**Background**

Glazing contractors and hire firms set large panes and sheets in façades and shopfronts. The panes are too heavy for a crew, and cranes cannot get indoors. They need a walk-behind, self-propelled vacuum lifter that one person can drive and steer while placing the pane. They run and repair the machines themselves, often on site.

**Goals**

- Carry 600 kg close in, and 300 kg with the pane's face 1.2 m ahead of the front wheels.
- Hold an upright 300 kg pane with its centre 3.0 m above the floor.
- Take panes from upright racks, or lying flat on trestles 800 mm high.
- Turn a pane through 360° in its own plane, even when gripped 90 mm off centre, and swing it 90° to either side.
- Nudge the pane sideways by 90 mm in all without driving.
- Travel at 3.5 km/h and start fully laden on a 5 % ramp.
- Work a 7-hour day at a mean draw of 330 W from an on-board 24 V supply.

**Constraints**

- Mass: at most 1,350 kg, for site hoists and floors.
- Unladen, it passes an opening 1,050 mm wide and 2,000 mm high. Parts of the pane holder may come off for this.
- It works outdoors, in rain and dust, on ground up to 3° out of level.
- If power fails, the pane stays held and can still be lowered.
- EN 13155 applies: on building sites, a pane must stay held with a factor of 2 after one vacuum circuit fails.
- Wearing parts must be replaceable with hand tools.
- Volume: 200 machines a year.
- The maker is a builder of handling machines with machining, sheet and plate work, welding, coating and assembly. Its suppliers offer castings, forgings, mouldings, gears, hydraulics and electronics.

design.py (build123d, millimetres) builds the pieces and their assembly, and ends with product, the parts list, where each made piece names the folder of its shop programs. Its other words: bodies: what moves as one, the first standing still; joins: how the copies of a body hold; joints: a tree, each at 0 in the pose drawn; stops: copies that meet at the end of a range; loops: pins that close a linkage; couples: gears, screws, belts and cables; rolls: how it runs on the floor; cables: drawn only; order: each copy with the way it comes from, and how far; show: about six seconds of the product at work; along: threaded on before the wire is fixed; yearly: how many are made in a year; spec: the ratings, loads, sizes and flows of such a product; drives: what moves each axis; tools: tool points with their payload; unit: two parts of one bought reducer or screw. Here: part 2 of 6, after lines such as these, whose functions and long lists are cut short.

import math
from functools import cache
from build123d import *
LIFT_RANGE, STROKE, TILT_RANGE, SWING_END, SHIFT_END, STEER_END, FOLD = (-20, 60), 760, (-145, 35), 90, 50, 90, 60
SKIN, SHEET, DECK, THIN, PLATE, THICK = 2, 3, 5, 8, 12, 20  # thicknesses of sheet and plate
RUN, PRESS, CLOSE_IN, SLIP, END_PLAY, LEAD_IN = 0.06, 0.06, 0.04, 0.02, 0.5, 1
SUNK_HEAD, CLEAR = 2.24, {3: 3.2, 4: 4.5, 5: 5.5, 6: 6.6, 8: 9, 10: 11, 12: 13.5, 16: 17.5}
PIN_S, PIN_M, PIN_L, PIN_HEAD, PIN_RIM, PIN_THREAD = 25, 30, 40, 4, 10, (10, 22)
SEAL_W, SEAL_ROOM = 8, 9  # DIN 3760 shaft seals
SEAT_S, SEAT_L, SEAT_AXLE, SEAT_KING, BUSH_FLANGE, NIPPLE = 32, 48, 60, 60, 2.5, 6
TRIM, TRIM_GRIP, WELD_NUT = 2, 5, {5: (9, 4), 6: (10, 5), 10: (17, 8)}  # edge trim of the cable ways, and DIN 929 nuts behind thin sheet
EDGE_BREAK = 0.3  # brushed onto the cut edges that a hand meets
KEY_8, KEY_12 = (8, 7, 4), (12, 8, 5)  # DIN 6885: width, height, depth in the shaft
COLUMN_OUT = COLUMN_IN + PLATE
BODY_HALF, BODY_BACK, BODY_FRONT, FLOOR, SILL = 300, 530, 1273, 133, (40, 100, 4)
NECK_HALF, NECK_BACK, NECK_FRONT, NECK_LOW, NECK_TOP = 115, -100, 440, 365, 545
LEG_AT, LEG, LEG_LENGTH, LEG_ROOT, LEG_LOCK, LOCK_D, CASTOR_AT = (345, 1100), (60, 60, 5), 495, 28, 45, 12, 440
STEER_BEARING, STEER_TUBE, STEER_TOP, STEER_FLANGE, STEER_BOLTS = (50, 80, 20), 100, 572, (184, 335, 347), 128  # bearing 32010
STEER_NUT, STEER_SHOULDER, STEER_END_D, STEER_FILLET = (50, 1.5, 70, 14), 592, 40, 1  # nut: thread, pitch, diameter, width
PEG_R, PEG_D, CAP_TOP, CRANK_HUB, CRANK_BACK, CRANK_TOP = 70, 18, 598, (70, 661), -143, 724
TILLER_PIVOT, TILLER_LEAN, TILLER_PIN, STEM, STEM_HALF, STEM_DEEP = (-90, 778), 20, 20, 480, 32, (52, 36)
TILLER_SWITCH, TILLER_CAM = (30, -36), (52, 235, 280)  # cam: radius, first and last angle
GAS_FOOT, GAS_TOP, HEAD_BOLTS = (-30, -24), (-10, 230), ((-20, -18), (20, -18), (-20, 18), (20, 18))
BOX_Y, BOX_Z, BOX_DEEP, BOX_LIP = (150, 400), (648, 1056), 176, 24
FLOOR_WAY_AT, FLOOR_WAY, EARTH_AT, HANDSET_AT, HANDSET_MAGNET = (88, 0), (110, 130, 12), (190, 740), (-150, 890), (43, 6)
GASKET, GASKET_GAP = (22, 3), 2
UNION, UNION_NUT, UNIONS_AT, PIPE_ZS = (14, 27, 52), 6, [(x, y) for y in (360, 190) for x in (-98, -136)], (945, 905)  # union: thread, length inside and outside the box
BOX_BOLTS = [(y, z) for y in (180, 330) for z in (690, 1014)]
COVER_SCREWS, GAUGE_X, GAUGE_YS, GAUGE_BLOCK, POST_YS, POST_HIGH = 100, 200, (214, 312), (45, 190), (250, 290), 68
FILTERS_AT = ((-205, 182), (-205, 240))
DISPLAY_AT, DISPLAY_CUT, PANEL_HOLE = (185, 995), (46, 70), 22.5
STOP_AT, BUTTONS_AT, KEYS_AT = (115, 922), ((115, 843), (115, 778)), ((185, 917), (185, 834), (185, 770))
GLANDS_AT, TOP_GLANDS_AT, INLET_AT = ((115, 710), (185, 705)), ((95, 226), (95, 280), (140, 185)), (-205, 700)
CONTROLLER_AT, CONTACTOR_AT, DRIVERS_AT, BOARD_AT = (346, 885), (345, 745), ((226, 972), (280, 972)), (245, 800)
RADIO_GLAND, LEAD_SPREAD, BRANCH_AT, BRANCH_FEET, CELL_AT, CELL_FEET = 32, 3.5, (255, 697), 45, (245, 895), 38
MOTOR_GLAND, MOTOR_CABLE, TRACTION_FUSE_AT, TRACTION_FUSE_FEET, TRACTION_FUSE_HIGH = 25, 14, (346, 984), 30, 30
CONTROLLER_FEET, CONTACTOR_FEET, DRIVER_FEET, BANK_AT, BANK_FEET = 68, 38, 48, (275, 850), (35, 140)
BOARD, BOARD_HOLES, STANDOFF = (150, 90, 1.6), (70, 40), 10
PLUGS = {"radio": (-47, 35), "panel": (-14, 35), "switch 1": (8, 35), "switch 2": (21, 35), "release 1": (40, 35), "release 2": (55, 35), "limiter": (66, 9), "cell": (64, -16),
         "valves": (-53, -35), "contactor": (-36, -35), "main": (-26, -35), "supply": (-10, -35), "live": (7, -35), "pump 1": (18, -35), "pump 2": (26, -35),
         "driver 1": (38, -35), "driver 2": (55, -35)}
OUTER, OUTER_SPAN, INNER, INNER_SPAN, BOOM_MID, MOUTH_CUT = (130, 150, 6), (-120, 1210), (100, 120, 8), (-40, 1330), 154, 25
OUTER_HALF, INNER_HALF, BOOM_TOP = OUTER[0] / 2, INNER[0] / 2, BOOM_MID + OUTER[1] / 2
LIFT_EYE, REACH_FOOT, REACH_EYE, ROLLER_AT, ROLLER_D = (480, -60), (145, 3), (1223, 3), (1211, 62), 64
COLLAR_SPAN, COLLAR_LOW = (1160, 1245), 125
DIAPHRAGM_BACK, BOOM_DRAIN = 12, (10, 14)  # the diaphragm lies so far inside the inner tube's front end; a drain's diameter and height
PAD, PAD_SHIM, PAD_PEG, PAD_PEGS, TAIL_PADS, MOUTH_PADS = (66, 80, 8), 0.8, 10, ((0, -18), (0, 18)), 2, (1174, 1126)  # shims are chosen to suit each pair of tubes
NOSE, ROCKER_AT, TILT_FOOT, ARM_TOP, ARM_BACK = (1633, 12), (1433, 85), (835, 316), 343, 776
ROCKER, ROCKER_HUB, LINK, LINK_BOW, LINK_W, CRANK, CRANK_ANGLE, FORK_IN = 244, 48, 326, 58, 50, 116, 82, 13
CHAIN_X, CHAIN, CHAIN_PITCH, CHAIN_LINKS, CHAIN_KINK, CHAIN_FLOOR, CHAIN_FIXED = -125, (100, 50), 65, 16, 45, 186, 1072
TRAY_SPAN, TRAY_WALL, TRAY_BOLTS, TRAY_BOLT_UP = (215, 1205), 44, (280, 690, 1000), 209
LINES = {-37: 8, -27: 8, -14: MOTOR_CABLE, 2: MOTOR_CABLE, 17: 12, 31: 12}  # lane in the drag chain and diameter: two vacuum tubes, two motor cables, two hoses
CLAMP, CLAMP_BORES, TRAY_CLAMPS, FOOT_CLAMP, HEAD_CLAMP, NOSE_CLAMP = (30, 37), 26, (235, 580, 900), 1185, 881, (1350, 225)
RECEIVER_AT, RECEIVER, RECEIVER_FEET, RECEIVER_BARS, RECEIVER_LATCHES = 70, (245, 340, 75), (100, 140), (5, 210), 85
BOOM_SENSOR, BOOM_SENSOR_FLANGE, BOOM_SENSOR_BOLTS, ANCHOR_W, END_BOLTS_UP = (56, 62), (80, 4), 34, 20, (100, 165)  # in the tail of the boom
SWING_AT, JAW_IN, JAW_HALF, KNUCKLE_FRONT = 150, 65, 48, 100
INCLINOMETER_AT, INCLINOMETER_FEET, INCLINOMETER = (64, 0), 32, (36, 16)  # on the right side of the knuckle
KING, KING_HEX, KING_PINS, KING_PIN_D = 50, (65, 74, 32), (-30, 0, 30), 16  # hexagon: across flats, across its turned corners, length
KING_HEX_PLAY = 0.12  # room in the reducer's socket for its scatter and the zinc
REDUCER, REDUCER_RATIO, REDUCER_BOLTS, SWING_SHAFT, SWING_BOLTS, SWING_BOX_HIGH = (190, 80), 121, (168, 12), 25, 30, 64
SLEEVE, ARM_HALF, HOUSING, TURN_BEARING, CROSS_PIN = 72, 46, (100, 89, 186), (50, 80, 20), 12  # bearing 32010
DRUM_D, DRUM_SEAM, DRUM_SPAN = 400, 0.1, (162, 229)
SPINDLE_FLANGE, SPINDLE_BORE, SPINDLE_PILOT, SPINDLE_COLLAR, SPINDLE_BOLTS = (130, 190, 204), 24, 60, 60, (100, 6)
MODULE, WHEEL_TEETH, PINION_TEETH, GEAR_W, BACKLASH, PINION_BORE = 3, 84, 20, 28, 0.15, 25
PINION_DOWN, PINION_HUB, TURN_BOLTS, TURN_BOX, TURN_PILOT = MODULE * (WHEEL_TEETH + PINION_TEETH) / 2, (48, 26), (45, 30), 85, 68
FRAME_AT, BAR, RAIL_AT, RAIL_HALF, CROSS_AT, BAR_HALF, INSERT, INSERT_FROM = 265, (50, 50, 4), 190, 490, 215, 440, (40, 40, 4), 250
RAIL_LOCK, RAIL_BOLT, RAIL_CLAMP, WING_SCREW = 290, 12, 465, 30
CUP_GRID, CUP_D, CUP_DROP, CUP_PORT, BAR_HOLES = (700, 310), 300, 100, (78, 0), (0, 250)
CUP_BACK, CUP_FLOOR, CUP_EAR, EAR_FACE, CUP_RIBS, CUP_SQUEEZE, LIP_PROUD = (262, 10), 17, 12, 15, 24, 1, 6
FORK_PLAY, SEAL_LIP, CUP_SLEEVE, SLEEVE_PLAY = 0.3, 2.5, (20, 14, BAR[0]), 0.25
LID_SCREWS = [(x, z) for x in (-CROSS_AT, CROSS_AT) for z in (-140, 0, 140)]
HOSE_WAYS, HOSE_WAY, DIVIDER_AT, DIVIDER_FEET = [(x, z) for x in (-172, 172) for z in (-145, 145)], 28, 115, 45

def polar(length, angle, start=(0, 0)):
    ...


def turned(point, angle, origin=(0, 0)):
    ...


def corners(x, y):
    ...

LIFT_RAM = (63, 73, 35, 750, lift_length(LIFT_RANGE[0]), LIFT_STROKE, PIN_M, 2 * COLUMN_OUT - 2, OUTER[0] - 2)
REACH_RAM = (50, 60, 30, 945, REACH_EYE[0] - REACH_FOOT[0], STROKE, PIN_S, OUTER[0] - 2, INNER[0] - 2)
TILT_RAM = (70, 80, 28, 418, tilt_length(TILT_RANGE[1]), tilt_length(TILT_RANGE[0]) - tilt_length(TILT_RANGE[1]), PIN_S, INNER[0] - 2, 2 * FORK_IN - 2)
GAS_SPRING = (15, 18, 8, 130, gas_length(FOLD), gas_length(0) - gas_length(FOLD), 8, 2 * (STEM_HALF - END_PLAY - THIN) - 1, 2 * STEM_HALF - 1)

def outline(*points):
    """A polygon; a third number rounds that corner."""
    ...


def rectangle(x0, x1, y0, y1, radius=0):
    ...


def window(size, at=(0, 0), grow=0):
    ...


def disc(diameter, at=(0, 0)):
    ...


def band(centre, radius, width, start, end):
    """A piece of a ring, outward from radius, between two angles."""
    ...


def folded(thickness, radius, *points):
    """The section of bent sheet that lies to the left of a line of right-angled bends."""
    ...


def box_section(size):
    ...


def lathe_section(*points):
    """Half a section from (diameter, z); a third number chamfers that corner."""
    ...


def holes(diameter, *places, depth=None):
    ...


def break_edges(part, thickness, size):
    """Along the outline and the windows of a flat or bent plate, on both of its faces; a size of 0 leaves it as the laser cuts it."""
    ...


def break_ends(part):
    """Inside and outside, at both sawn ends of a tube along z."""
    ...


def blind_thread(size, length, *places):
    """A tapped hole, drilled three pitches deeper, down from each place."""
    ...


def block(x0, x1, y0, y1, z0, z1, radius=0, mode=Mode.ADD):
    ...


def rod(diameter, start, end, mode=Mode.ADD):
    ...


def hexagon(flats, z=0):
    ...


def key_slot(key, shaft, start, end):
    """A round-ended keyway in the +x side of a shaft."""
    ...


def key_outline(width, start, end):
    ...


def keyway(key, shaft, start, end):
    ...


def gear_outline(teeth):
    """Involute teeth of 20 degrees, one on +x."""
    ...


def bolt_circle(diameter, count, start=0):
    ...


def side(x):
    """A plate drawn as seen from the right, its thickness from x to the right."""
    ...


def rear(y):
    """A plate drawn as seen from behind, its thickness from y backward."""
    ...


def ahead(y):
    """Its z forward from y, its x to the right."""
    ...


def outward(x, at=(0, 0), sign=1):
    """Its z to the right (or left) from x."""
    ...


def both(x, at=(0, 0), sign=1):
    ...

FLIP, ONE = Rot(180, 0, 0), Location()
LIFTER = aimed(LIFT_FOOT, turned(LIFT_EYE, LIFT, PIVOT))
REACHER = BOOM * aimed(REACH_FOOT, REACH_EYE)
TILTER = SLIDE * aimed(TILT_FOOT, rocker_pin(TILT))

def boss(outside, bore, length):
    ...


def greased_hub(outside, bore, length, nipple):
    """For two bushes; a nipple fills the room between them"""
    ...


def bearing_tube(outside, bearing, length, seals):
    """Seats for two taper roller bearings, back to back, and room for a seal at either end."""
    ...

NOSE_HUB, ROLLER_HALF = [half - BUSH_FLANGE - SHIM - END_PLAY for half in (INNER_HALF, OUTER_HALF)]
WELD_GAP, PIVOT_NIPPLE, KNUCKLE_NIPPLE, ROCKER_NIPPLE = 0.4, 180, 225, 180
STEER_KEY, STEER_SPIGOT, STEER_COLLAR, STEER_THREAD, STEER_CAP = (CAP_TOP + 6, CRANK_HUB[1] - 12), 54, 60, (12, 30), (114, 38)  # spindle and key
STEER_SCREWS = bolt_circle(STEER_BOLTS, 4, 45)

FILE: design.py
def make_steering_spindle():
    """A lock nut on the top of its long seat, h6, sets the bearings. The crank is clamped against the shoulder above that, so its screw does not load them."""
    (_, low, high), seat, end, top, foot = STEER_FLANGE, STEER_BEARING[0], STEER_END_D - RUN, CRANK_HUB[1] - 3, NECK_LOW + SEAL_ROOM
    with BuildPart() as part:
        revolve(lathe_section((0, low + 4), (STEER_SPIGOT, low + 4, LEAD_IN), (STEER_SPIGOT, high), (STEER_COLLAR, high), (STEER_COLLAR, foot, 0.5),
                              (seat, foot), (seat, STEER_SHOULDER, LEAD_IN), (end, STEER_SHOULDER), (end, top, LEAD_IN), (0, top)))
        fillet(part.edges().filter_by_position(Axis.Z, foot - 0.1, foot + 0.1).sort_by(SortBy.RADIUS)[0], STEER_FILLET)
        blind_thread(*STEER_THREAD, (0, 0, top))
        key_slot(KEY_12, STEER_END_D, *STEER_KEY)
    return part.part


def make_steering_flange():
    with BuildPart() as part:
        extrude(disc(STEER_FLANGE[0]), PLATE)
        holes(STEER_SPIGOT + WELD_GAP, (0, 0))
        holes(CLEAR[10], *STEER_SCREWS)
        holes(PEG_D + WELD_GAP, (0, PEG_R))
    return part.part


PEG_LENGTH = NECK_LOW + THIN + 2 - STEER_FLANGE[1]


def make_steering_peg():
    with BuildPart() as part:
        extrude(disc(PEG_D), PEG_LENGTH)
    return part.part


def make_steering_cap():
    """Sheds rain from the lock nut and the upper bearing; it is clamped between the spindle's shoulder and the crank."""
    (outside, skirt), high, bore = STEER_CAP, CAP_TOP - STEER_SHOULDER, STEER_END_D + 1
    with BuildPart() as part:
        revolve(lathe_section((bore, 0), (bore, high), (outside, high, 3), (outside, -skirt), (STEER_TUBE + 4, -skirt), (STEER_TUBE + 4, 0)))
    return part.part


def make_crank_hub():
    with BuildPart() as part:
        add(boss(CRANK_HUB[0], STEER_END_D, CRANK_HUB[1] - CAP_TOP))
        keyway(KEY_12, STEER_END_D, 0, CRANK_HUB[1] - CAP_TOP)
    return part.part


def make_crank_side():
    with BuildPart() as part:
        extrude(outline((30, CAP_TOP + 6, 5), (30, CRANK_TOP, 45), (CRANK_BACK, CRANK_TOP, 3), (CRANK_BACK, CRANK_HUB[1], 3), (-68, CRANK_HUB[1], 8), (-68, CAP_TOP + 6, 5)), THIN)
    return part.part


def make_crank_top():
    with BuildPart() as part:
        section = folded(THIN, 10, (-30, CRANK_TOP), (CRANK_BACK, CRANK_TOP), (CRANK_BACK, CRANK_HUB[1] - 2))
        extrude(Plane.YZ * section, CRANK_HUB[0] / 2, both=True)
    return part.part


def stem_half_depth(along):
    return STEM_DEEP[0] + (STEM_DEEP[1] - STEM_DEEP[0]) * along / STEM


STEM_TAPER, STEM_WALL_START = math.degrees(math.atan((STEM_DEEP[0] - STEM_DEEP[1]) / STEM)), 28


def make_tiller_lug():
    """Its nose meets the stem's front wall when that is up, its heel the back wall when it is folded."""
    low = CRANK_TOP - TILLER_PIVOT[1]
    nose = [turned(turned((-SHEET, z), STEM_TAPER, (STEM_DEEP[0], 0)), TILLER_LEAN) for z in (-STEM_WALL_START - 2, -14)]
    heel = [turned(turned((y, STEM_WALL_START), -STEM_TAPER, (-STEM_DEEP[0], 0)), TILLER_LEAN + FOLD) for y in (SHEET + 4, -2)]
    with BuildPart() as part:
        extrude(outline((heel[1][0], low), (30, low), *nose, (20, 26, 20), (-24, 26, 20), (GAS_FOOT[0] - 15, GAS_FOOT[1], 10), *heel), THIN)
        holes(TILLER_PIN, (0, 0))
        holes(GAS_SPRING[6], GAS_FOOT)
        holes(8, TILLER_SWITCH)
    return part.part


def make_gas_spring_dowel():
    # Smooth, so that the eye turns on it; the stem's sides shut it in at every angle
    return dowel(GAS_SPRING[6] - RUN, 2 * (STEM_HALF - END_PLAY))


def make_stem_side(edge_break=EDGE_BREAK):
    """Its cam covers the tiller switch from 10 to 55 degrees down; above and below, the travel is cut and the brake closes."""
    radius, first, last = TILLER_CAM
    with BuildPart() as part:
        extrude(band((0, 0), radius / 2, radius / 2, first, last), SHEET)
        extrude(outline((stem_half_depth(-36), -36, 5), (STEM_DEEP[1], STEM), (-STEM_DEEP[1], STEM), (-stem_half_depth(-36), -36, 45)), SHEET)
        holes(TILLER_PIN, (0, 0))
        holes(GAS_SPRING[6] + 0.5, GAS_TOP)
        break_edges(part, SHEET, edge_break)
    return part.part


STEM_WAY, STEM_WINDOW = 130, (26, 46, 12)


def make_stem_front(edge_break=EDGE_BREAK):
    with BuildPart() as part:
        extrude(rectangle(-STEM_HALF, STEM_HALF, -STEM_WALL_START, STEM - 1), SHEET)
        extrude(window(STEM_WINDOW, (0, STEM_WAY)), SHEET, mode=Mode.SUBTRACT)
        break_edges(part, SHEET, edge_break)
    return part.part


def make_stem_back(edge_break=EDGE_BREAK):
    with BuildPart() as part:
        extrude(rectangle(-STEM_HALF, STEM_HALF, STEM_WALL_START, STEM - 1), SHEET)
        break_edges(part, SHEET, edge_break)
    return part.part


def make_stem_top():
    with BuildPart() as part:
        extrude(rectangle(-STEM_HALF - SHEET, STEM_HALF + SHEET, -STEM_DEEP[1], STEM_DEEP[1], 3), THIN)
        holes(6, *HEAD_BOLTS)
        holes(20, (0, 0))
    return part.part


# ---------------------------------------------------------------- side boxes: x outward from the column
BOX_MID = sum(BOX_Y) / 2


def box_body():
    with BuildPart() as part:
        extrude(Pos(0, 0, BOX_Z[0]) * folded(SKIN, SKIN, (BOX_DEEP, BOX_Y[1]), (0, BOX_Y[1]), (0, BOX_Y[0]), (BOX_DEEP, BOX_Y[0])), BOX_Z[1] - BOX_Z[0])
        holes(CLEAR[8], *[outward(0, at) for at in BOX_BOLTS])
    return part.part


def on_panel(at):
    return rear(BOX_Y[0]) * Pos(*at)


def make_control_box(edge_break=EDGE_BREAK):
    inward = Pos(-COLUMN_OUT, 0, 0)
    with BuildPart() as part:
        add(box_body())
        holes(PANEL_HOLE, *[inward * on_panel(at) for at in (STOP_AT, *BUTTONS_AT, *KEYS_AT, GLANDS_AT[1])], depth=2 * SKIN)
        holes(RADIO_GLAND + 0.5, inward * on_panel(GLANDS_AT[0]), depth=2 * SKIN)
        extrude(inward * on_panel(DISPLAY_AT) * window((*DISPLAY_CUT, 2)), 2 * SKIN, both=True, mode=Mode.SUBTRACT)
        break_edges(part, SKIN, edge_break)
    return part.part


def make_valve_box(edge_break=EDGE_BREAK):
    with BuildPart() as part:
        add(box_body())
        mirror(about=Plane.YZ, mode=Mode.REPLACE)
        holes(PANEL_HOLE, Pos(COLUMN_OUT, 0, 0) * on_panel(INLET_AT), depth=2 * SKIN)
        break_edges(part, SKIN, edge_break)
    return part.part


def box_end(way, *screws):
    """Top or floor of a box, about the middle of its length; z points into the box."""
    half = (BOX_Y[1] - BOX_Y[0]) / 2 - SKIN
    with BuildPart() as part:
        extrude(Plane.XZ * folded(SHEET, SHEET, (SKIN, 0), (BOX_DEEP, 0), (BOX_DEEP, BOX_LIP)), half, both=True)
        extrude(outline((SKIN, -half, SKIN + 1), (BOX_DEEP + 5, -half), (BOX_DEEP + 5, half), (SKIN, half, SKIN + 1)), BOX_LIP, mode=Mode.INTERSECT)
        holes(CLEAR[5], *[outward(BOX_DEEP, (s * COVER_SCREWS, BOX_LIP - 8)) for s in (1, -1)], depth=2 * SHEET)
        if way:
            extrude(way, SHEET, mode=Mode.SUBTRACT)
        for diameter, at in screws:
            holes(diameter, at)
    return part.part


def make_box_floor():
    return box_end(window(FLOOR_WAY, FLOOR_WAY_AT))


def make_control_box_top():
    return box_end(None, *[(CLEAR[6], (GAUGE_X - 35 - COLUMN_OUT, BOX_MID - y)) for y in POST_YS],
                   *[(size, (x - COLUMN_OUT, BOX_MID - y)) for size, (x, y) in zip((MOTOR_GLAND + 0.5, MOTOR_GLAND + 0.5, PANEL_HOLE), TOP_GLANDS_AT)])


def make_valve_box_top():
    return box_end(None, *[(size, (-x - COLUMN_OUT, y - BOX_MID)) for size, places in ((CLEAR[6], FILTERS_AT), (UNION[0] + 0.5, UNIONS_AT)) for x, y in places])


COVER_SCREWS_AT = [(BOX_MID + s * COVER_SCREWS, z) for s in (1, -1) for z in (BOX_Z[0] + BOX_LIP - 8, BOX_Z[1] - BOX_LIP + 8)]


def make_box_cover(edge_break=EDGE_BREAK):
    with BuildPart() as part:
        extrude(rectangle(*BOX_Y, *BOX_Z, 3), SKIN)
        holes(CLEAR[5] + 0.5, *COVER_SCREWS_AT)
        break_edges(part, SKIN, edge_break)
    return part.part


def make_cover_gasket():
    # Drawn at its free thickness; the cover squeezes it by a third
    width, thick = GASKET
    with BuildPart() as part:
        extrude(rectangle(*BOX_Y, *BOX_Z, 3), thick)
        block(BOX_Y[0] + width, BOX_Y[1] - width, BOX_Z[0] + width, BOX_Z[1] - width, 0, thick, mode=Mode.SUBTRACT)
        holes(CLEAR[5] + 0.5, *COVER_SCREWS_AT)
    return part.part


def feet(at, reach, angle=90):
    return [polar(s * reach, angle, at) for s in (-1, 1)]


GEAR_SCREWS = [*feet(CONTROLLER_AT, CONTROLLER_FEET), *feet(CONTACTOR_AT, CONTACTOR_FEET), *[p for at in DRIVERS_AT for p in feet(at, DRIVER_FEET)],
               *feet(BRANCH_AT, BRANCH_FEET, 0), *feet(CELL_AT, CELL_FEET, 0), *feet(TRACTION_FUSE_AT, TRACTION_FUSE_FEET, 0)]
BOARD_SCREWS = [(BOARD_AT[0] + y, BOARD_AT[1] + z) for y, z in corners(*BOARD_HOLES[::-1])]
BANK_SCREWS = [(BANK_AT[0] + y, BANK_AT[1] + z) for y, z in corners(*BANK_FEET)]


def mounting_plate(*patterns):
    # Carries what is in a box
    with BuildPart() as part:
        extrude(rectangle(BOX_Y[0] + 14, BOX_Y[1] - 14, BOX_Z[0] + BOX_LIP + 2, BOX_Z[1] - BOX_LIP - 2, 8), THIN)
        holes(CLEAR[8], *BOX_BOLTS)
        for size, places in patterns:
            holes(size, *places)
    return part.part


def make_control_plate():
    return mounting_plate((5, GEAR_SCREWS), (3, BOARD_SCREWS))


def make_valve_plate():
    return mounting_plate((6, [*BANK_SCREWS, EARTH_AT]))


def make_valve_driver_board():
    with BuildPart() as part:
        extrude(rectangle(-BOARD[0] / 2, BOARD[0] / 2, -BOARD[1] / 2, BOARD[1] / 2, 3), BOARD[2])
        holes(CLEAR[3], *corners(*BOARD_HOLES))
        holes(3, *[(PLUGS["supply"][0] + s * 8, PLUGS["supply"][1] - 3.2) for s in (1, -1)])  # pegs of the Mega-Fit header
    return part.part


def make_gauge_post():
    """A Z of sheet: its foot on the box, its top under the gauge block."""
    with BuildPart() as part:
        extrude(Plane.XZ * folded(SHEET, SHEET, (-48, 0), (-12, 0), (-12, POST_HIGH - SHEET), (20, POST_HIGH - SHEET)), 36, both=True)
        holes(CLEAR[6], *[(x, y - sum(POST_YS) / 2) for x in (-35, 6) for y in POST_YS])
    return part.part


BLOCK_MID, PORT_THREAD, PASSAGE = sum(GAUGE_YS) / 2, (14, 9), 7
GALLERY = (11, GAUGE_BLOCK[1] / 2 - GAUGE_YS[1] + BLOCK_MID + 8)
CUP_LINE_YS = (GAUGE_YS[0] - 16, GAUGE_YS[1] + 16)


def make_gauge_block():
    """One drilling for each vacuum circuit joins the line to its cups (below), gauge (top), switch (end) and the common port of its valve (inner face): M14 x 1.5."""
    (size, length), (bore, deep) = GAUGE_BLOCK, GALLERY
    with BuildPart() as part:
        block(-size / 2, size / 2, -length / 2, length / 2, 0, size)
        for s, y, line in zip((-1, 1), GAUGE_YS, CUP_LINE_YS):
            sides = (Pos(0, y - BLOCK_MID, size), outward(-size / 2, (y - BLOCK_MID, size / 2), -1), Pos(0, line - BLOCK_MID, 0) * FLIP)
            end = Plane((0, s * length / 2, size / 2), z_dir=(0, s, 0)).location
            blind_thread(*PORT_THREAD, *sides, end)
            with Locations(end):
                add(Solid.revolve(lathe_section((0, 0), (bore, 0), (bore, -deep), (0, -deep - 0.3 * bore)), 360, Axis.Z), mode=Mode.SUBTRACT)
            holes(PASSAGE, *sides, depth=size / 2 - 2)
        blind_thread(6, 12, *[Pos(6, y - BLOCK_MID, 0) * FLIP for y in POST_YS])
    return part.part


# ---------------------------------------------------------------- outer boom
def boom_tube(size, span, cut):
    """Along z, y down; the front is cut at an angle."""
    with BuildPart() as part:
        extrude(Pos(0, 0, span[0]) * box_section(size), span[1] - span[0] + size[1], dir=(0, 0, 1))
        split(bisect_by=Plane((0, 0, span[1]), z_dir=(0, -math.sin(math.radians(cut)), -math.cos(math.radians(cut)))))
        break_ends(part)
    return part.part


def round_tube(size, along, angles):
    """Places for pads on the faces of a boom tube: 0 right, 90 below, 180 left, 270 on top. On the sides the pads stand upright."""
    return [Pos(0, 0, along) * Rot(0, 0, a) * outward(size[a // 90 % 2] / 2) * Rot(0, 0, 90 * (a % 180 == 0)) for a in angles]


def pegs(seats):
    return [seat * Pos(*at) for seat in seats for at in PAD_PEGS]


MOUTH_SEATS = round_tube(OUTER, MOUTH_PADS[0], (0, 180)) + round_tube(OUTER, MOUTH_PADS[1], (270,))
TAIL_SEATS = round_tube(INNER, TAIL_PADS, (0, 90, 180, 270))


def make_outer_tube():
    with BuildPart() as part:
        add(boom_tube(OUTER, OUTER_SPAN, MOUTH_CUT))
        holes(PAD_PEG, *pegs(MOUTH_SEATS), depth=OUTER[2] + 1)
        holes(6, *[outward(-OUTER_HALF, (BOOM_MID - TRAY_BOLT_UP, u)) for u in TRAY_BOLTS], depth=OUTER[2] + 1)
    return part.part


END_SCREWS = [(s * (OUTER_HALF + PLATE / 2), u - BOOM_MID) for s in (1, -1) for u in END_BOLTS_UP]


def make_boom_end():
    # Screwed to the cheeks, so that the rear pads can be drawn out here
    with BuildPart() as part:
        extrude(rectangle(-OUTER_HALF - PLATE, OUTER_HALF + PLATE, 2 - OUTER[1] / 2, OUTER[1] / 2 - 2, 2 * OUTER[2] - 2), SHEET)
        holes(CLEAR[6], *END_SCREWS)
        holes(BOOM_DRAIN[0], (0, BOOM_DRAIN[1] - OUTER[1] / 2))  # drain
        extrude(window((BOOM_SENSOR[0], BOOM_SENSOR[0], 4), grow=1), SHEET, mode=Mode.SUBTRACT)
        holes(4, *corners(BOOM_SENSOR_BOLTS, BOOM_SENSOR_BOLTS))
    return part.part


def make_boom_cheek(edge_break=EDGE_BREAK):
    with BuildPart() as part:
        # Its rear edge is flush with the tube, the weld there dressed, and takes the screws of the boom's end
        back = OUTER_SPAN[0]
        extrude(outline((back, 195, 22), (208, 195, 22), (208, 100), (188, -18, 30), (130, -62, 40), (-72, -82, 40), (-104, -20, 20), (back, 80)), PLATE)
        holes(PIN_L, (0, 0))
        holes(PIN_S, REACH_FOOT)
        break_edges(part, PLATE, edge_break)
        blind_thread(6, 10, *[outward(back, (u, PLATE / 2), -1) for u in END_BOLTS_UP])
    return part.part


def make_lift_lug():
    with BuildPart() as part:
        extrude(outline((402, 133, 18), (655, 133, 14), (522, -102, 40), (436, -102, 40)), PLATE)
        holes(PIN_M, LIFT_EYE)
    return part.part


def make_collar():
    """x across, y along the boom, z up."""
    back, front = COLLAR_SPAN
    with BuildPart() as part:
        section = folded(THIN, 2 * OUTER[2], (-OUTER_HALF, COLLAR_LOW), (-OUTER_HALF, BOOM_TOP), (OUTER_HALF, BOOM_TOP), (OUTER_HALF, COLLAR_LOW))
        extrude(Plane.XZ.offset(-front) * section, front - back)
        holes(CLEAR[PAD_PEG], *[outward(0, (MOUTH_PADS[0], BOOM_MID + z)) for _, z in PAD_PEGS])
        block(-22, 22, back + 22, front + 20, BOOM_MID, BOOM_TOP + 2 * THIN, 10, Mode.SUBTRACT)  # room for the tilt cylinder
    return part.part


def make_roller_ear():
    # Butt welded to the collar, whose legs would be too long for the brake
    low, (back, front) = ROLLER_AT[1] - 28, COLLAR_SPAN
    with BuildPart() as part:
        extrude(outline((back, COLLAR_LOW), (back, 85), (back + 20, low, 15), (front, low, 22), (front, COLLAR_LOW)), THIN)
        holes(PIN_S, ROLLER_AT)
    return part.part


def make_roller():
    """Carries the inner boom at the mouth."""
    half, tread = ROLLER_HALF, INNER_HALF - 3
    with BuildPart() as part:
        revolve(lathe_section((SEAT_S, -half, LEAD_IN), (44, -half, LEAD_IN), (44, -tread), (ROLLER_D - 0.1, -tread, LEAD_IN), (ROLLER_D - 0.1, tread, LEAD_IN), (44, tread),
                              (44, half, LEAD_IN), (SEAT_S, half, LEAD_IN)))
    return part.part


def pad_plate(thickness):
    # As wide as the flat of the inner tube, so that it takes the twist of a pane carried aside; two screw tips carry it along
    with BuildPart() as part:
        extrude(window((*PAD[:2], 4)), thickness)
        holes(PAD_PEG + 0.5, *PAD_PEGS)
    return part.part


def make_wear_pad():
    # An M4 rod screwed into its edge draws it out of the boom
    with BuildPart() as part:
        add(pad_plate(PAD[2]))
        holes(4, *both(PAD[0] / 2, (0, PAD[2] / 2)), rear(-PAD[1] / 2) * Pos(0, PAD[2] / 2), depth=12)
    return part.part


def make_pad_shim():
    return pad_plate(PAD_SHIM)


def clamp_screws(lanes):
    return [(lane + s * (LINES[lane] / 2 + 5), 0) for s, lane in ((-1, min(lanes)), (1, max(lanes)))]


def clamp_holes(places, lanes=LINES):
    return [place * Pos(*at) for place in places for at in clamp_screws(lanes)]


# Hose clamps under the tray, at both ends of the drag chain, and on the left nose plate for the four lines that go on to the head
HEAD_LINES = list(LINES)[:4]
TRAY_CLAMP_SEATS = [Pos(CHAIN_X, FOOT_CLAMP, CHAIN_FLOOR), *[Pos(CHAIN_X, u, CHAIN_FLOOR - SHEET) * FLIP for u in TRAY_CLAMPS]]
HEAD_CLAMP_SEAT, NOSE_CLAMP_SEAT = Pos(CHAIN_X, HEAD_CLAMP, ARM_TOP + THIN), Pos(-INNER_HALF - PLATE, *NOSE_CLAMP) * Rot(0, -90, 0)
CHAIN_BOLTS, CHAIN_MOVING, CHAIN_LIFT = 25, ARM_BACK - 7.5, 1
CHAIN_SCREWS = [(CHAIN_X + s * CHAIN_BOLTS, CHAIN_FIXED + CHAIN_PITCH / 2) for s in (1, -1)]
CHAIN_TOP_SCREWS = [(CHAIN_X + s * CHAIN_BOLTS, CHAIN_MOVING + CHAIN_PITCH / 2) for s in (1, -1)]


def make_chain_tray(edge_break=EDGE_BREAK):
    left, low = CHAIN_X - CHAIN[0] / 2 - 8, CHAIN_FLOOR - SHEET
    with BuildPart() as part:
        section = folded(SHEET, SHEET, (left, low + TRAY_WALL - 12), (left, low), (-OUTER_HALF, low), (-OUTER_HALF, low + TRAY_WALL))
        extrude(Plane.XZ.offset(-TRAY_SPAN[1]) * section, TRAY_SPAN[1] - TRAY_SPAN[0])
        holes(CLEAR[6], *[outward(-OUTER_HALF, (u, TRAY_BOLT_UP)) for u in TRAY_BOLTS], depth=2 * SHEET)
        block(-OUTER_HALF - THIN - 3, 0, COLLAR_SPAN[0] - 8, TRAY_SPAN[1] + 10, low - 10, low + TRAY_WALL + 10, mode=Mode.SUBTRACT)
        holes(CLEAR[6], *CHAIN_SCREWS)
        holes(5, *clamp_holes(TRAY_CLAMP_SEATS))
        break_edges(part, SHEET, edge_break)
    return part.part


def make_receiver_bar():
    with BuildPart() as part:
        extrude(rectangle(-50, 50, -20, 20, 3), THICK)
    return part.part


def make_receiver_plate(edge_break=EDGE_BREAK):
    with BuildPart() as part:
        extrude(rectangle(-RECEIVER[0] / 2, RECEIVER[0] / 2, -RECEIVER[1] / 2, RECEIVER[1] / 2, 20), SHEET)
        holes(CLEAR[6], *corners(*RECEIVER_FEET))
        break_edges(part, SHEET, edge_break)
    return part.part


# ---------------------------------------------------------------- inner boom and tilt linkage
INNER_CUT = -35


def make_inner_tube():
    with BuildPart() as part:
        add(boom_tube(INNER, INNER_SPAN, INNER_CUT))
        holes(PAD_PEG, *pegs(TAIL_SEATS), depth=INNER[2] + 1)
    return part.part


def make_boom_diaphragm():
    # Stands on the inner tube's floor, welded all round with a fillet of 6, and keeps its slanted end square under the twist of a pane carried aside
    (wide, high), slant = [size - 2 * INNER[2] - WELD_GAP for size in INNER[:2]], math.radians(-INNER_CUT)
    length = (high - THIN * math.sin(slant)) / math.cos(slant)
    with BuildPart() as part:
        extrude(window((wide, length, INNER[2] + 2)), THIN)
        holes(BOOM_DRAIN[0], (0, BOOM_DRAIN[1] - length / 2))
    return part.part


def make_wire_anchor():
    # Across the tail of the inner tube; the boom sensor's wire is hooked into it through the boom's end
    half = INNER_HALF - INNER[2]
    with BuildPart() as part:
        extrude(rectangle(-half, half, -ANCHOR_W / 2, ANCHOR_W / 2), DECK)
        holes(8, (0, 0))
    return part.part


def make_nose_plate(edge_break=EDGE_BREAK):
    back, (u, w) = COLLAR_SPAN[1] + 7, REACH_EYE
    with BuildPart() as part:
        extrude(outline((ARM_BACK, ARM_TOP), (1245, ARM_TOP, 60), (1440, 205), (1662, 66), NOSE, (1575, 13), (1405, 13, 8), (1405, w - 30, 5), (u - 28, w - 30, 26), (u - 28, w + 27, 26),
                        (back, w + 27, 6), (back, ARM_TOP - 75, 18), (ARM_BACK, ARM_TOP - 75, 8)), PLATE)
        extrude(disc(124, NOSE), PLATE)
        holes(PIN_L, NOSE)
        holes(PIN_S, REACH_EYE, ROCKER_AT, TILT_FOOT)
        holes(5, *[(NOSE_CLAMP[0], NOSE_CLAMP[1] + lane) for lane, _ in clamp_screws(HEAD_LINES)])
        break_edges(part, PLATE, edge_break)
    return part.part


def make_chain_bracket():
    left, right, front = CHAIN_X - CHAIN[0] / 2 - 3, INNER_HALF + PLATE - 4, HEAD_CLAMP + CLAMP[0] / 2 + 3
    with BuildPart() as part:
        extrude(outline((left, ARM_BACK, 5), (right, ARM_BACK, 5), (right, ARM_BACK + 50, 5), (-right, ARM_BACK + 50, 5), (-right, front, 5), (left, front, 5)), THIN)
        holes(CLEAR[6], *CHAIN_TOP_SCREWS)
        holes(5, *clamp_holes([Pos(CHAIN_X, HEAD_CLAMP)]))
    return part.part

def make_rocker_plate(edge_break=EDGE_BREAK):
    with BuildPart() as part:
        extrude(outline((-38, -40, 36), (ROCKER + 28, -28, 26), (ROCKER + 28, 28, 26), (-38, 40, 36)), PLATE)
        holes(ROCKER_HUB + WELD_GAP, (0, 0))
        holes(SEAT_S, (ROCKER, 0))
        break_edges(part, PLATE, edge_break)
    return part.part


def make_rocker_hub():
    return greased_hub(ROCKER_HUB, SEAT_S, 2 * NOSE_HUB, ROCKER_NIPPLE)


def make_curved_link(edge_break=EDGE_BREAK):
    radius = (LINK**2 / 4 + LINK_BOW**2) / (2 * LINK_BOW)
    half = math.degrees(math.asin(LINK / 2 / radius))
    with BuildPart() as part:
        extrude(band((LINK / 2, LINK_BOW - radius), radius - LINK_W / 2, LINK_W, 90 - half, 90 + half), PLATE)
        extrude([disc(LINK_W + 4), disc(LINK_W + 4, (LINK, 0))], PLATE)
        fillet(part.edges().filter_by(Axis.Z), PLATE / 2)  # where the eyes meet the bow
        holes(PIN_S, (0, 0), (LINK, 0))
        break_edges(part, PLATE, edge_break)
    return part.part


# ---------------------------------------------------------------- knuckle and swing arm
KNUCKLE_HUB, JAW_BACK = 66, 48
SWING_SCREWS = corners(SWING_BOLTS, SWING_BOLTS)
REDUCER_SCREWS = bolt_circle(*REDUCER_BOLTS, 15)
REDUCER_LOW = JAW_IN + THICK
SWING_BOX_LOW = REDUCER_LOW + REDUCER[1]


def make_knuckle_side():
    u, w = polar(CRANK, CRANK_ANGLE)
    web = KNUCKLE_FRONT - PLATE
    with BuildPart() as part:
        extrude(outline((-52, 20, 40), (-52, -JAW_IN - THICK, 75), (JAW_BACK, -JAW_IN - THICK), (JAW_BACK, -JAW_IN), (web, -JAW_IN), (web, JAW_IN), (JAW_BACK, JAW_IN),
                        (JAW_BACK, JAW_IN + THICK), (u + 26, w + 28, 25), (u - 30, w + 28, 25)), PLATE)
        holes(KNUCKLE_HUB + WELD_GAP, (0, 0))
        holes(SEAT_S, (u, w))
        holes(5, *feet(INCLINOMETER_AT, INCLINOMETER_FEET))
    return part.part


def make_knuckle_hub():
    return greased_hub(KNUCKLE_HUB, SEAT_L, 2 * NOSE_HUB, KNUCKLE_NIPPLE)


def make_knuckle_web():
    with BuildPart() as part:
        extrude(rectangle(6 - JAW_HALF, JAW_HALF - 6, -JAW_IN, JAW_IN), PLATE)
    return part.part


def make_upper_knuckle_plate():
    with BuildPart() as part:
        extrude(rectangle(-JAW_HALF, JAW_HALF, JAW_BACK - SWING_AT, 0, 4), THICK)
        extrude(disc(REDUCER[0]), THICK)
        holes(SEAT_KING, (0, 0))
        holes(10, *REDUCER_SCREWS)
    return part.part


def make_lower_knuckle_plate():
    back, radius = JAW_BACK - SWING_AT, JAW_HALF - 2
    with BuildPart() as part:
        extrude(outline((-JAW_HALF, back, 4), (JAW_HALF, back, 4), (JAW_HALF, JAW_HALF, radius), (-JAW_HALF, JAW_HALF, radius)), THICK)
        holes(SEAT_KING, (0, 0))
    return part.part


KING_LOW, KING_SHOULDER = -REDUCER_LOW - 4, REDUCER_LOW + 1
KING_TOP = KING_SHOULDER + KING_HEX[2]


def make_king_pin():
    """Its hexagon head takes the reducer's torque, and three grooved pins pass that on to the swing arm."""
    flats, head, _ = KING_HEX
    with BuildPart() as part:
        revolve(lathe_section((0, KING_LOW), (KING - RUN, KING_LOW, LEAD_IN), (KING - RUN, KING_SHOULDER), (head, KING_SHOULDER), (head, KING_TOP, LEAD_IN), (0, KING_TOP)))
        extrude(Pos(0, 0, KING_SHOULDER) * disc(2 * KING) - hexagon(flats - KING_HEX_PLAY, KING_SHOULDER), KING, dir=(0, 0, 1), mode=Mode.SUBTRACT)
        holes(KING_PIN_D, *[outward(0, (0, z)) for z in KING_PINS])
    return part.part


SLEEVE_HALF = JAW_IN - BUSH_FLANGE - END_PLAY


def make_swing_sleeve():
    with BuildPart() as part:
        with Locations((0, 0, -SLEEVE_HALF)):
            add(boss(SLEEVE, KING, 2 * SLEEVE_HALF))
        holes(KING_PIN_D, *[outward(0, (0, z)) for z in KING_PINS])
    return part.part


def make_swing_arm_plate():
    with BuildPart() as part:
        extrude(outline((-ARM_HALF, -ARM_HALF, ARM_HALF - 1), (ARM_HALF, -ARM_HALF, ARM_HALF - 1), (ARM_HALF, 75), (ARM_HALF + 24, DRUM_SPAN[0]), (-ARM_HALF - 24, DRUM_SPAN[0]), (-ARM_HALF, 75)), THIN)
        holes(SLEEVE + WELD_GAP, (0, 0))
    return part.part


def make_spindle_housing():
    length = HOUSING[2] - HOUSING[1]
    with BuildPart() as part:
        add(bearing_tube(HOUSING[0], TURN_BEARING, length, (SEAL_ROOM, SEAL_ROOM)))
        holes(NIPPLE, outward(HOUSING[0] / 2, (0, length / 2)), depth=HOUSING[0] / 2)
    return part.part


def make_seal_sleeve():
    """Between the spindle's nut and its rear bearing; the seal runs on it."""
    return boss(SPINDLE_COLLAR, TURN_BEARING[0] + 0.05, SEAL_ROOM)


TURN_SCREWS = [(x, PINION_DOWN + y) for x, y in corners(*TURN_BOLTS)]


def make_drum_back():
    with BuildPart() as part:
        extrude(disc(DRUM_D - 2 * SHEET), THIN)
        holes(HOUSING[0] + WELD_GAP, (0, 0))
        holes(TURN_PILOT, (0, PINION_DOWN))
        holes(8, *TURN_SCREWS)
    return part.part


def make_drum_rim(edge_break=EDGE_BREAK):
    with BuildPart() as part:
        extrude(band((0, 0), DRUM_D / 2 - SHEET, SHEET, 90 + DRUM_SEAM, 450 - DRUM_SEAM), DRUM_SPAN[1] - DRUM_SPAN[0])
        break_edges(part, SHEET, edge_break)
    return part.part


SPINDLE_THREAD = (45, 1.5, HOUSING[1] - 16)
GEAR_FRONT = SPINDLE_FLANGE[2] + GEAR_W


def make_rotation_spindle():
    # Hollow for the two vacuum lines
    (flange, low, high), seat, (size, _, end) = SPINDLE_FLANGE, TURN_BEARING[0] - SLIP, SPINDLE_THREAD
    front, step, shoulder = GEAR_FRONT + THIN, HOUSING[1] + 4, HOUSING[2] - SEAL_ROOM
    with BuildPart() as part:
        revolve(lathe_section((SPINDLE_BORE, end, 3), (size, end, 1.2), (size, step), (seat, step, LEAD_IN), (seat, shoulder), (SPINDLE_COLLAR, shoulder, 0.5), (SPINDLE_COLLAR, low),
                              (flange, low, LEAD_IN), (flange, high, LEAD_IN), (SPINDLE_PILOT - RUN, high), (SPINDLE_PILOT - RUN, front, LEAD_IN), (SPINDLE_BORE, front, 3)))
        holes(12, *bolt_circle(*SPINDLE_BOLTS))
    return part.part


def make_gear_wheel():
    with BuildPart() as part:
        extrude(gear_outline(WHEEL_TEETH), GEAR_W)
        revolve(lathe_section((0, 0), (SPINDLE_PILOT + 2, 0), (SPINDLE_PILOT, 1), (SPINDLE_PILOT, GEAR_W - 1), (SPINDLE_PILOT + 2, GEAR_W), (0, GEAR_W)), mode=Mode.SUBTRACT)
        holes(CLEAR[12], *bolt_circle(*SPINDLE_BOLTS))
    return part.part


PINION_AT = DRUM_SPAN[1] - GEAR_W


def make_pinion():
    hub, length = PINION_HUB
    with BuildPart() as part:
        extrude(gear_outline(PINION_TEETH), GEAR_W)
        extrude(disc(hub), -length)
        revolve(lathe_section((0, -length), (PINION_BORE + 2, -length), (PINION_BORE, 1 - length), (PINION_BORE, GEAR_W), (0, GEAR_W)), mode=Mode.SUBTRACT)
        keyway(KEY_8, PINION_BORE, -length, GEAR_W)
        holes(6, outward(hub / 2, (0, -length / 2)), depth=hub / 2)
    return part.part


# ---------------------------------------------------------------- cup frame: tubes along z, y toward the pane
BAR_W = BAR[0]


def frame_tube(size, start, end, *drillings):
    with BuildPart() as part:
        extrude(Pos(0, 0, start) * box_section(size), end - start, dir=(0, 0, 1))
        break_ends(part)
        for diameter, along in drillings:
            holes(diameter, outward(0, (0, along)))
    return part.part


def make_frame_rail():
    """An end arm slides into each end; a shoulder screw keeps it in, and a wing screw takes up its play."""
    with BuildPart() as part:
        add(frame_tube(BAR, -RAIL_HALF, RAIL_HALF, *[(RAIL_BOLT + 0.5, s * RAIL_LOCK) for s in (1, -1)]))
        holes(CLEAR[10], *[outward(BAR_W / 2, (0, s * RAIL_CLAMP)) for s in (1, -1)], depth=BAR[2] + 1)
    return part.part


def make_cross_tube():
    half = RAIL_AT - BAR_W / 2
    with BuildPart() as part:
        add(frame_tube(BAR, -half, half))
        holes(4, *[ahead(BAR_W / 2) * Pos(0, z) for _, z in LID_SCREWS[:3]], depth=BAR[2] + 1)
    return part.part


def make_middle_bar():
    return frame_tube(BAR, RAIL_AT + BAR_W / 2, BAR_HALF, (CUP_SLEEVE[0] + SLEEVE_PLAY, CUP_GRID[1]))


def make_end_bar(edge_break=EDGE_BREAK):
    with BuildPart() as part:
        add(frame_tube(BAR, -BAR_HALF, BAR_HALF, *[(CLEAR[12], z) for z in {s * z for s in (1, -1) for z in BAR_HOLES}], *[(CUP_SLEEVE[0] + SLEEVE_PLAY, s * CUP_GRID[1]) for s in (1, -1)]))
        if edge_break:
            chamfer([edge for edge in part.edges() if edge.is_closed], edge_break)
    return part.part


def make_rail_insert():
    return frame_tube(INSERT, INSERT_FROM, CUP_GRID[0] - BAR_W / 2, (CLEAR[RAIL_BOLT], RAIL_LOCK))


# The bolts clamp on sleeves that are welded through the tubes; the beads are dressed to the sleeves' ends.
def make_cup_sleeve():
    return ring(*CUP_SLEEVE)


def make_bar_cap():
    with BuildPart() as part:
        extrude(rectangle(1 - BAR_W / 2, BAR_W / 2 - 1, 1 - BAR_W / 2, BAR_W / 2 - 1, 2 * BAR[2] - 1), SHEET)
    return part.part


DIVIDER_SCREWS = [(s * DIVIDER_AT, e * DIVIDER_FEET) for s in (1, -1) for e in (1, -1)]


def make_hub_plate(edge_break=EDGE_BREAK):
    with BuildPart() as part:
        extrude(rectangle(-CROSS_AT - 12, CROSS_AT + 12, -RAIL_AT - 12, RAIL_AT + 12, 10), THIN)
        holes(SPINDLE_PILOT + 0.5, (0, 0))
        holes(CLEAR[12], *bolt_circle(*SPINDLE_BOLTS))
        holes(HOSE_WAY, *HOSE_WAYS)
        holes(5, *DIVIDER_SCREWS)
        break_edges(part, THIN, edge_break)
    return part.part


def make_frame_lid(edge_break=EDGE_BREAK):
    with BuildPart() as part:
        extrude(rectangle(-CROSS_AT - 20, CROSS_AT + 20, -RAIL_AT - 20, RAIL_AT + 20, 8), SKIN)
        holes(CLEAR[4] + 0.5, *LID_SCREWS)
        break_edges(part, SKIN, edge_break)
    return part.part


# ---------------------------------------------------------------- cups: z = 0 on the pane
CUP_SEAT = CUP_DROP - BAR_W / 2
CUP_STOCK = 1.5


def cup_casting():
    """The back as cast, with two degrees of draft and stock on the ears and their saddle; two ribs back each ear."""
    (diameter, thick), low, top = CUP_BACK, CUP_FLOOR, CUP_DROP + 18
    slope, deck = math.tan(math.radians(2)), CUP_FLOOR + CUP_BACK[1] + 5
    outside, inside = BAR_W / 2 + CUP_EAR + CUP_STOCK, BAR_W / 2 - CUP_STOCK
    with BuildPart() as part:
        extrude(Plane.YZ * outline((-62, low), (62, low), (24, top, 12), (-24, top, 12)), diameter / 2, both=True)
        ears = [(outside + slope * (top - low), low), (outside, top), (inside, top), (inside - slope * (top - deck), deck, 3)]
        extrude(Plane.XZ * outline(*ears, *[(-p[0], *p[1:]) for p in ears[::-1]]), diameter / 2, both=True, mode=Mode.INTERSECT)
        for x, y in corners(1, CUP_RIBS):
            loft([Pos(0, y, z) * rectangle(*sorted((x * (outside - 6), x * reach)), -half, half, 3) for z, reach, half in ((low + 1, 68, 6.5), (CUP_DROP - EAR_FACE - 4, 52, 4))], ruled=True)
            fillet([e for e in part.edges(Select.NEW) if e.center().Z > low + 2], 2)
        saddle = [(12, low), (12, deck), (7.5, deck, 3), (5, CUP_SEAT + CUP_STOCK)]
        extrude(Plane.YZ * outline(*saddle, *[(-p[0], *p[1:]) for p in saddle[::-1]]), BAR_W / 2 + 3, both=True)
        revolve(lathe_section((0, low), (diameter, low), (diameter - 1, low + thick), (224, low + thick), (204, deck), (0, deck)))
        fillet([e for e in part.edges() if abs(e.center().Z - deck) < 0.01 and outside < abs(e.center().X) and e.center().length < 100], 1.8)
    return part.part


def make_cup_back():
    top = CUP_DROP + 20
    with BuildPart() as part:
        add(cup_casting())
        block(-BAR_W / 2 - FORK_PLAY, BAR_W / 2 + FORK_PLAY, -60, 60, CUP_SEAT, top, mode=Mode.SUBTRACT)
        for s in (1, -1):
            block(*sorted((s * (BAR_W / 2 + CUP_EAR), s * 60)), -60, 60, CUP_DROP - EAR_FACE, top, mode=Mode.SUBTRACT)
        holes(CLEAR[12], outward(0, (0, CUP_DROP)))
        holes(14, CUP_PORT)
    return part.part


def make_cup_seal():
    """Stretched over the rim of the back, so that it can be changed. The vacuum reaches the back through the middle; a spigot finds the port.
    The thin lip stands proud and seals first; the vacuum then draws the pane on to the ribs."""
    diameter, top = CUP_BACK[0], CUP_FLOOR + CUP_BACK[1]
    with BuildPart() as part:
        revolve(lathe_section((24, CUP_FLOOR - 5), (diameter, CUP_FLOOR - 5), (CUP_D - 6, 0), (CUP_D, 0), (CUP_D, 2), (diameter + 14, CUP_FLOOR - 6),
                              (diameter + 12, top + SEAL_LIP), (diameter - 2, top + SEAL_LIP), (diameter - 2, CUP_FLOOR), (24, CUP_FLOOR)))
        for k in range(8):  # the lip over the rim is eight tabs, which strip off the mould
            extrude(Pos(0, 0, top) * band((0, 0), diameter / 2 - 1 - SEAL_LIP, 2 * SEAL_LIP, 45 * k + 16, 45 * k + 29), SEAL_LIP)
        for k in range(12):
            extrude(Rot(0, 0, 15 + 30 * k) * side(25) * outline((-2, LIP_PROUD), (2, LIP_PROUD), (3, CUP_FLOOR - 4), (-3, CUP_FLOOR - 4)), 92)
        rod(14, (*CUP_PORT, CUP_FLOOR), (*CUP_PORT, CUP_FLOOR + 3))
        holes(8, CUP_PORT)
    return part.part


# ---------------------------------------------------------------- standard parts
CAP_HEAD = {3: 5.5, 5: 8.5, 6: 10, 8: 13, 10: 16, 12: 18}
BUTTON_HEAD = {4: (7.6, 2.2), 5: (9.5, 2.75), 6: (10.5, 3.3), 8: (14, 4.4), 10: (17.5, 5.5)}
SHOULDER_SCREW, CABLE_PLAY = {8: (6, 13, 5.5, 11), 12: (10, 18, 9, 16)}, 0.4
HEX = {6: (10, 4, 5.2, 7), 10: (16, 6.4, 8.4, 11.4), 12: (18, 7.5, 10.8, 14.4), 16: (24, 10, 14.8, 19.6), 24: (36, 15, 17, 24)}


@cache
def cap_screw(size, length):
    with BuildPart() as part:
        revolve(lathe_section((0, size), (CAP_HEAD[size], size, 0.1 * size), (CAP_HEAD[size], 0), (size, 0), (size, -length, 0.5), (0, -length)))
        extrude(hexagon(0.8 * size, size), -0.55 * size, mode=Mode.SUBTRACT)
    return part.part


@cache
def button_screw(size, length):
    head, high = BUTTON_HEAD[size]
    with BuildPart() as part:
        revolve(lathe_section((0, high), (0.45 * head, high), (0.9 * head, 0.4 * high), (head, 0.15 * high), (head, 0), (size, 0), (size, -length, 0.5), (0, -length)))
        extrude(hexagon(0.6 * size, high), -0.6 * high, mode=Mode.SUBTRACT)
    return part.part


@cache
def sunk_screw(size, length):
    with BuildPart() as part:
        revolve(lathe_section((0, 0), (SUNK_HEAD * size, 0), (size, -0.62 * size), (size, -length, 0.6), (0, -length)))
        extrude(hexagon(0.65 * size), -0.4 * size, mode=Mode.SUBTRACT)
    return part.part


@cache
def hex_bolt(size, length):
    with BuildPart() as part:
        extrude(hexagon(HEX[size][0]), HEX[size][1])
        revolve(lathe_section((0, 0), (size, 0), (size, -length, 0.6), (0, -length)))
    return part.part


@cache
def nut(size):
    flats, _, high, collar = HEX[size]
    with BuildPart() as part:
        extrude(hexagon(flats), high)
        extrude(disc(0.92 * flats), collar)
        holes(size, (0, 0))
    return part.part


@cache
def ring(outside, bore, width):
    with BuildPart() as part:
        extrude(disc(outside), width)
        holes(bore, (0, 0))
    return part.part


@cache
def plain_nut(size, flats, high):
    with BuildPart() as part:
        extrude(hexagon(flats), high)
        holes(size, (0, 0))
    return part.part


def weld_nut(size):
    return plain_nut(size, *WELD_NUT[size])


def edge_trim(size):
    """A rubber U that lines a window in sheet."""
    with BuildPart() as part:
        extrude(Pos(0, 0, -TRIM) * window(size, grow=TRIM_GRIP), SHEET + 2 * TRIM)
        extrude(window(size, grow=2 * TRIM_GRIP) - window(size), SHEET, mode=Mode.SUBTRACT)
        extrude(window(size, grow=-TRIM), 2 * SHEET, both=True, mode=Mode.SUBTRACT)
    return part.part


def grommet(hole, wall, bore, lip=2):
    """About the middle of its wall."""
    with BuildPart() as part:
        half = [(bore, wall / 2 + TRIM, 0.5), (hole + 2 * lip, wall / 2 + TRIM, 1), (hole + 2 * lip, wall / 2), (hole, wall / 2)]
        revolve(lathe_section(*half, *[(p[0], -p[1], *p[2:]) for p in half[::-1]]))
    return part.part


def make_grease_nipple():
    with BuildPart() as part:
        revolve(lathe_section((0, 10), (4.5, 10), (6.5, 8), (4.5, 6), (4.5, 3), (NIPPLE, 3), (NIPPLE, -6, 0.5), (0, -6)))
        extrude(hexagon(7), 3)
    return part.part


@cache
def bearing_rings(size, taper):
    """Inner ring with its balls or rollers drawn as a rim, and outer ring with its seals; a taper's wide end is up."""
    bore, outside, width = size
    low, high = bore + 0.32 * (outside - bore), bore + 0.72 * (outside - bore)
    race = [(low, 0), (high, width)] if taper else [(low, 0), (low, 0.3 * width), (high, 0.5 * width), (low, 0.7 * width), (low, width)]
    rings, edge = [], 1 if taper else 0.5
    sealed = race if taper else [(high + 2, 0), (high + 2, 1), (low, 1), *race[1:-1], (low, width - 1), (high + 2, width - 1), (high + 2, width)]
    for diameter, face in ((bore, [(d - 0.04, z) for d, z in race]), (outside, sealed)):
        with BuildPart() as part:
            revolve(lathe_section((diameter, width, edge), (diameter, 0, edge), *face))
        rings.append(part.part)
    return rings


@cache
def dowel(diameter, length):
    with BuildPart() as part:
        revolve(lathe_section((0, 0), (diameter, 0, diameter / 10), (diameter, length, diameter / 10), (0, length)))
    return part.part


def parallel_key(key, shaft, start, end):
    with BuildPart() as part:
        extrude(Plane.YZ.offset(shaft / 2 - key[2]) * key_outline(key[0], start, end), key[1])
    return part.part


@cache
def shoulder_screw(diameter, length):
    size, head, high, tail = SHOULDER_SCREW[diameter]
    with BuildPart() as part:
        revolve(lathe_section((0, high), (head, high, 0.5), (head, 0), (diameter, 0), (diameter, -length), (size, -length), (size, -length - tail, 0.5), (0, -length - tail)))
        extrude(hexagon(diameter / 2, high), -0.6 * high, mode=Mode.SUBTRACT)
    return part.part


def make_thumb_screw():
    # The knurl is left off
    with BuildPart() as part:
        revolve(lathe_section((0, 11.5), (20, 11.5, 0.5), (20, 7.5, 0.5), (10, 7.5), (10, 0), (5, 0), (5, -12, 0.5), (0, -12)))
    return part.part


def make_wing_screw():
    """From its tip."""
    with BuildPart() as part:
        revolve(lathe_section((0, 0), (10, 0, 1), (10, WING_SCREW), (20, WING_SCREW), (14, WING_SCREW + 12), (0, WING_SCREW + 12)))
        wings = outline((8, 2), (25, 12, 5), (22, 25, 6), (0, 10), (-22, 25, 6), (-25, 12, 5), (-8, 2))
        extrude(Plane.XZ * Pos(0, WING_SCREW) * wings, 2.5, both=True)
    return part.part


@cache
def shaft_seal(shaft, outside):
    """z = 0 is its weather side; the lip is drawn at its free size."""
    with BuildPart() as part:
        revolve(lathe_section((shaft + 2, 0), (outside, 0), (outside, SEAL_W, 0.5), (outside - 4, SEAL_W), (outside - 4, 2), (shaft + 5, 2), (shaft + 5, SEAL_W - 1), (shaft + 1, SEAL_W - 1),
                              (shaft - 0.6, SEAL_W - 2.5), (shaft + 2, 2)))
    return part.part


@cache
def hose_clamp(*lanes):
    # Its two halves are drawn as one
    (left, _), (right, _) = clamp_screws(lanes)
    with BuildPart() as part:
        block(left - 5, right + 5, -CLAMP[0] / 2, CLAMP[0] / 2, 0, CLAMP[1], 3)
        holes(CLEAR[5], *clamp_screws(lanes))
        for lane in lanes:
            holes(LINES[lane] + CABLE_PLAY, rear(0) * Pos(lane, CLAMP_BORES))
    return part.part


@cache
def set_screw(size, length):
    with BuildPart() as part:
        revolve(lathe_section((0, 0), (size, 0), (size, -length, 0.6), (0, -length)))
        extrude(hexagon(size / 2), -size / 2, mode=Mode.SUBTRACT)
    return part.part


def make_lifting_eye():
    with BuildPart() as part:
        revolve(lathe_section((0, 6), (15, 6), (19, 0), (8, 0), (8, -13, 0.6), (0, -13)))
        with Locations(Pos(0, 0, 20) * Rot(90, 0, 0)):
            Torus(14, 4)
    return part.part


def slotted_nut(size, outside, width):
    with BuildPart() as part:
        revolve(lathe_section((size, 0), (outside - 7, 0), (outside, 2), (outside, width), (size, width)))
        with PolarLocations(outside / 2, 4):
            Box(5, 6, 3 * width, mode=Mode.SUBTRACT)
    return part.part


def make_standoff():
    with BuildPart() as part:
        extrude(hexagon(5.5), STANDOFF)
        extrude(disc(3), -6)
        holes(3, (0, 0, STANDOFF), depth=7)
    return part.part


def make_buffer():
    with BuildPart() as part:
        revolve(lathe_section((0, LEG_AT[0] - LEG[0] / 2 - BODY_HALF), (15, LEG_AT[0] - LEG[0] / 2 - BODY_HALF, 2), (15, 0), (4, 0), (4, -10), (0, -10)))
    return part.part


# ---------------------------------------------------------------- bought cylinders: z from the foot pin, which lies along x
def ram_ends(ram):
    """Thickness of gland and piston."""
    return 0.45 * ram[0], 0.5 * ram[0]


VALVE_BLOCK, VALVE_PAD, VALVE_SCREWS, SENSOR_PORTS = (56, 46, 80), 4, corners(20, 33), (-18, 18)
VALVE_SEATS = {LIFT_RAM: Pos(0, 0, 235) * Rot(0, 0, 180), REACH_RAM: Pos(0, 0, 130) * Rot(0, 0, 90), TILT_RAM: Pos(0, 0, 75) * Rot(0, 0, 180)}
LIFT_VALVE, REACH_VALVE, TILT_VALVE = [barrel * seat for barrel, seat in zip((LIFTER, REACHER, TILTER), VALVE_SEATS.values())]


def valve_screws(ram, high):
    """Places on a barrel, so high above its wall."""
    return [VALVE_SEATS[ram] * ahead(ram[1] / 2 + high) * Pos(*at) for at in VALVE_SCREWS]


def ram_barrel(ram):
    bore, outside, shaft, length, _, stroke, eye, width, _ = ram
    gland, piston = ram_ends(ram)
    with BuildPart() as part:
        if ram in VALVE_SEATS:
            w, _, run = VALVE_BLOCK
            extrude(VALVE_SEATS[ram] * rectangle(-w / 2, w / 2, outside / 2 - 12, outside / 2 + VALVE_PAD, 3), run / 2, both=True)
            holes(bore + 2, VALVE_SEATS[ram])
        revolve(lathe_section((0, 0.62 * eye), (outside, 0.62 * eye, 0.2 * outside), (outside, length, 0.04 * outside), (shaft + 0.1, length), (shaft + 0.1, length - gland),
                              (bore, length - gland), (bore, length - gland - piston - stroke), (0, length - gland - piston - stroke)))
        if ram in (LIFT_RAM, REACH_RAM):  # the gland's screwed cap
            revolve(lathe_section((outside - 8, length - 40), (outside + 7, length - 40, 1), (outside + 7, length, 3), (outside - 8, length)))
        rod(1.6 * eye + 2, (-width / 2, 0, 0), (width / 2, 0, 0))
        holes(eye + 0.05, outward(0))
        if ram in VALVE_SEATS:
            holes(6, *valve_screws(ram, VALVE_PAD), depth=10)
    return part.part


def ram_rod(ram):
    """About the pin of its eye."""
    bore, _, shaft, length, closed, stroke, eye, _, width = ram
    gland, piston = ram_ends(ram)
    face, neck = length - gland - stroke - closed, min(shaft, width - 2)
    with BuildPart() as part:
        revolve(lathe_section((0, 0), (neck, 0), (neck, -2 * eye), (shaft, -2 * eye - 3), (shaft, face), (bore - 0.1, face), (bore - 0.1, face - piston), (0, face - piston)))
        if ram is REACH_RAM:  # the lock nut of its screwed eye
            extrude(hexagon(41, -2 * eye - 8), 16)
        rod(1.6 * eye + 2, (-width / 2, 0, 0), (width / 2, 0, 0))
        holes(eye + 0.05, outward(0))
    return part.part
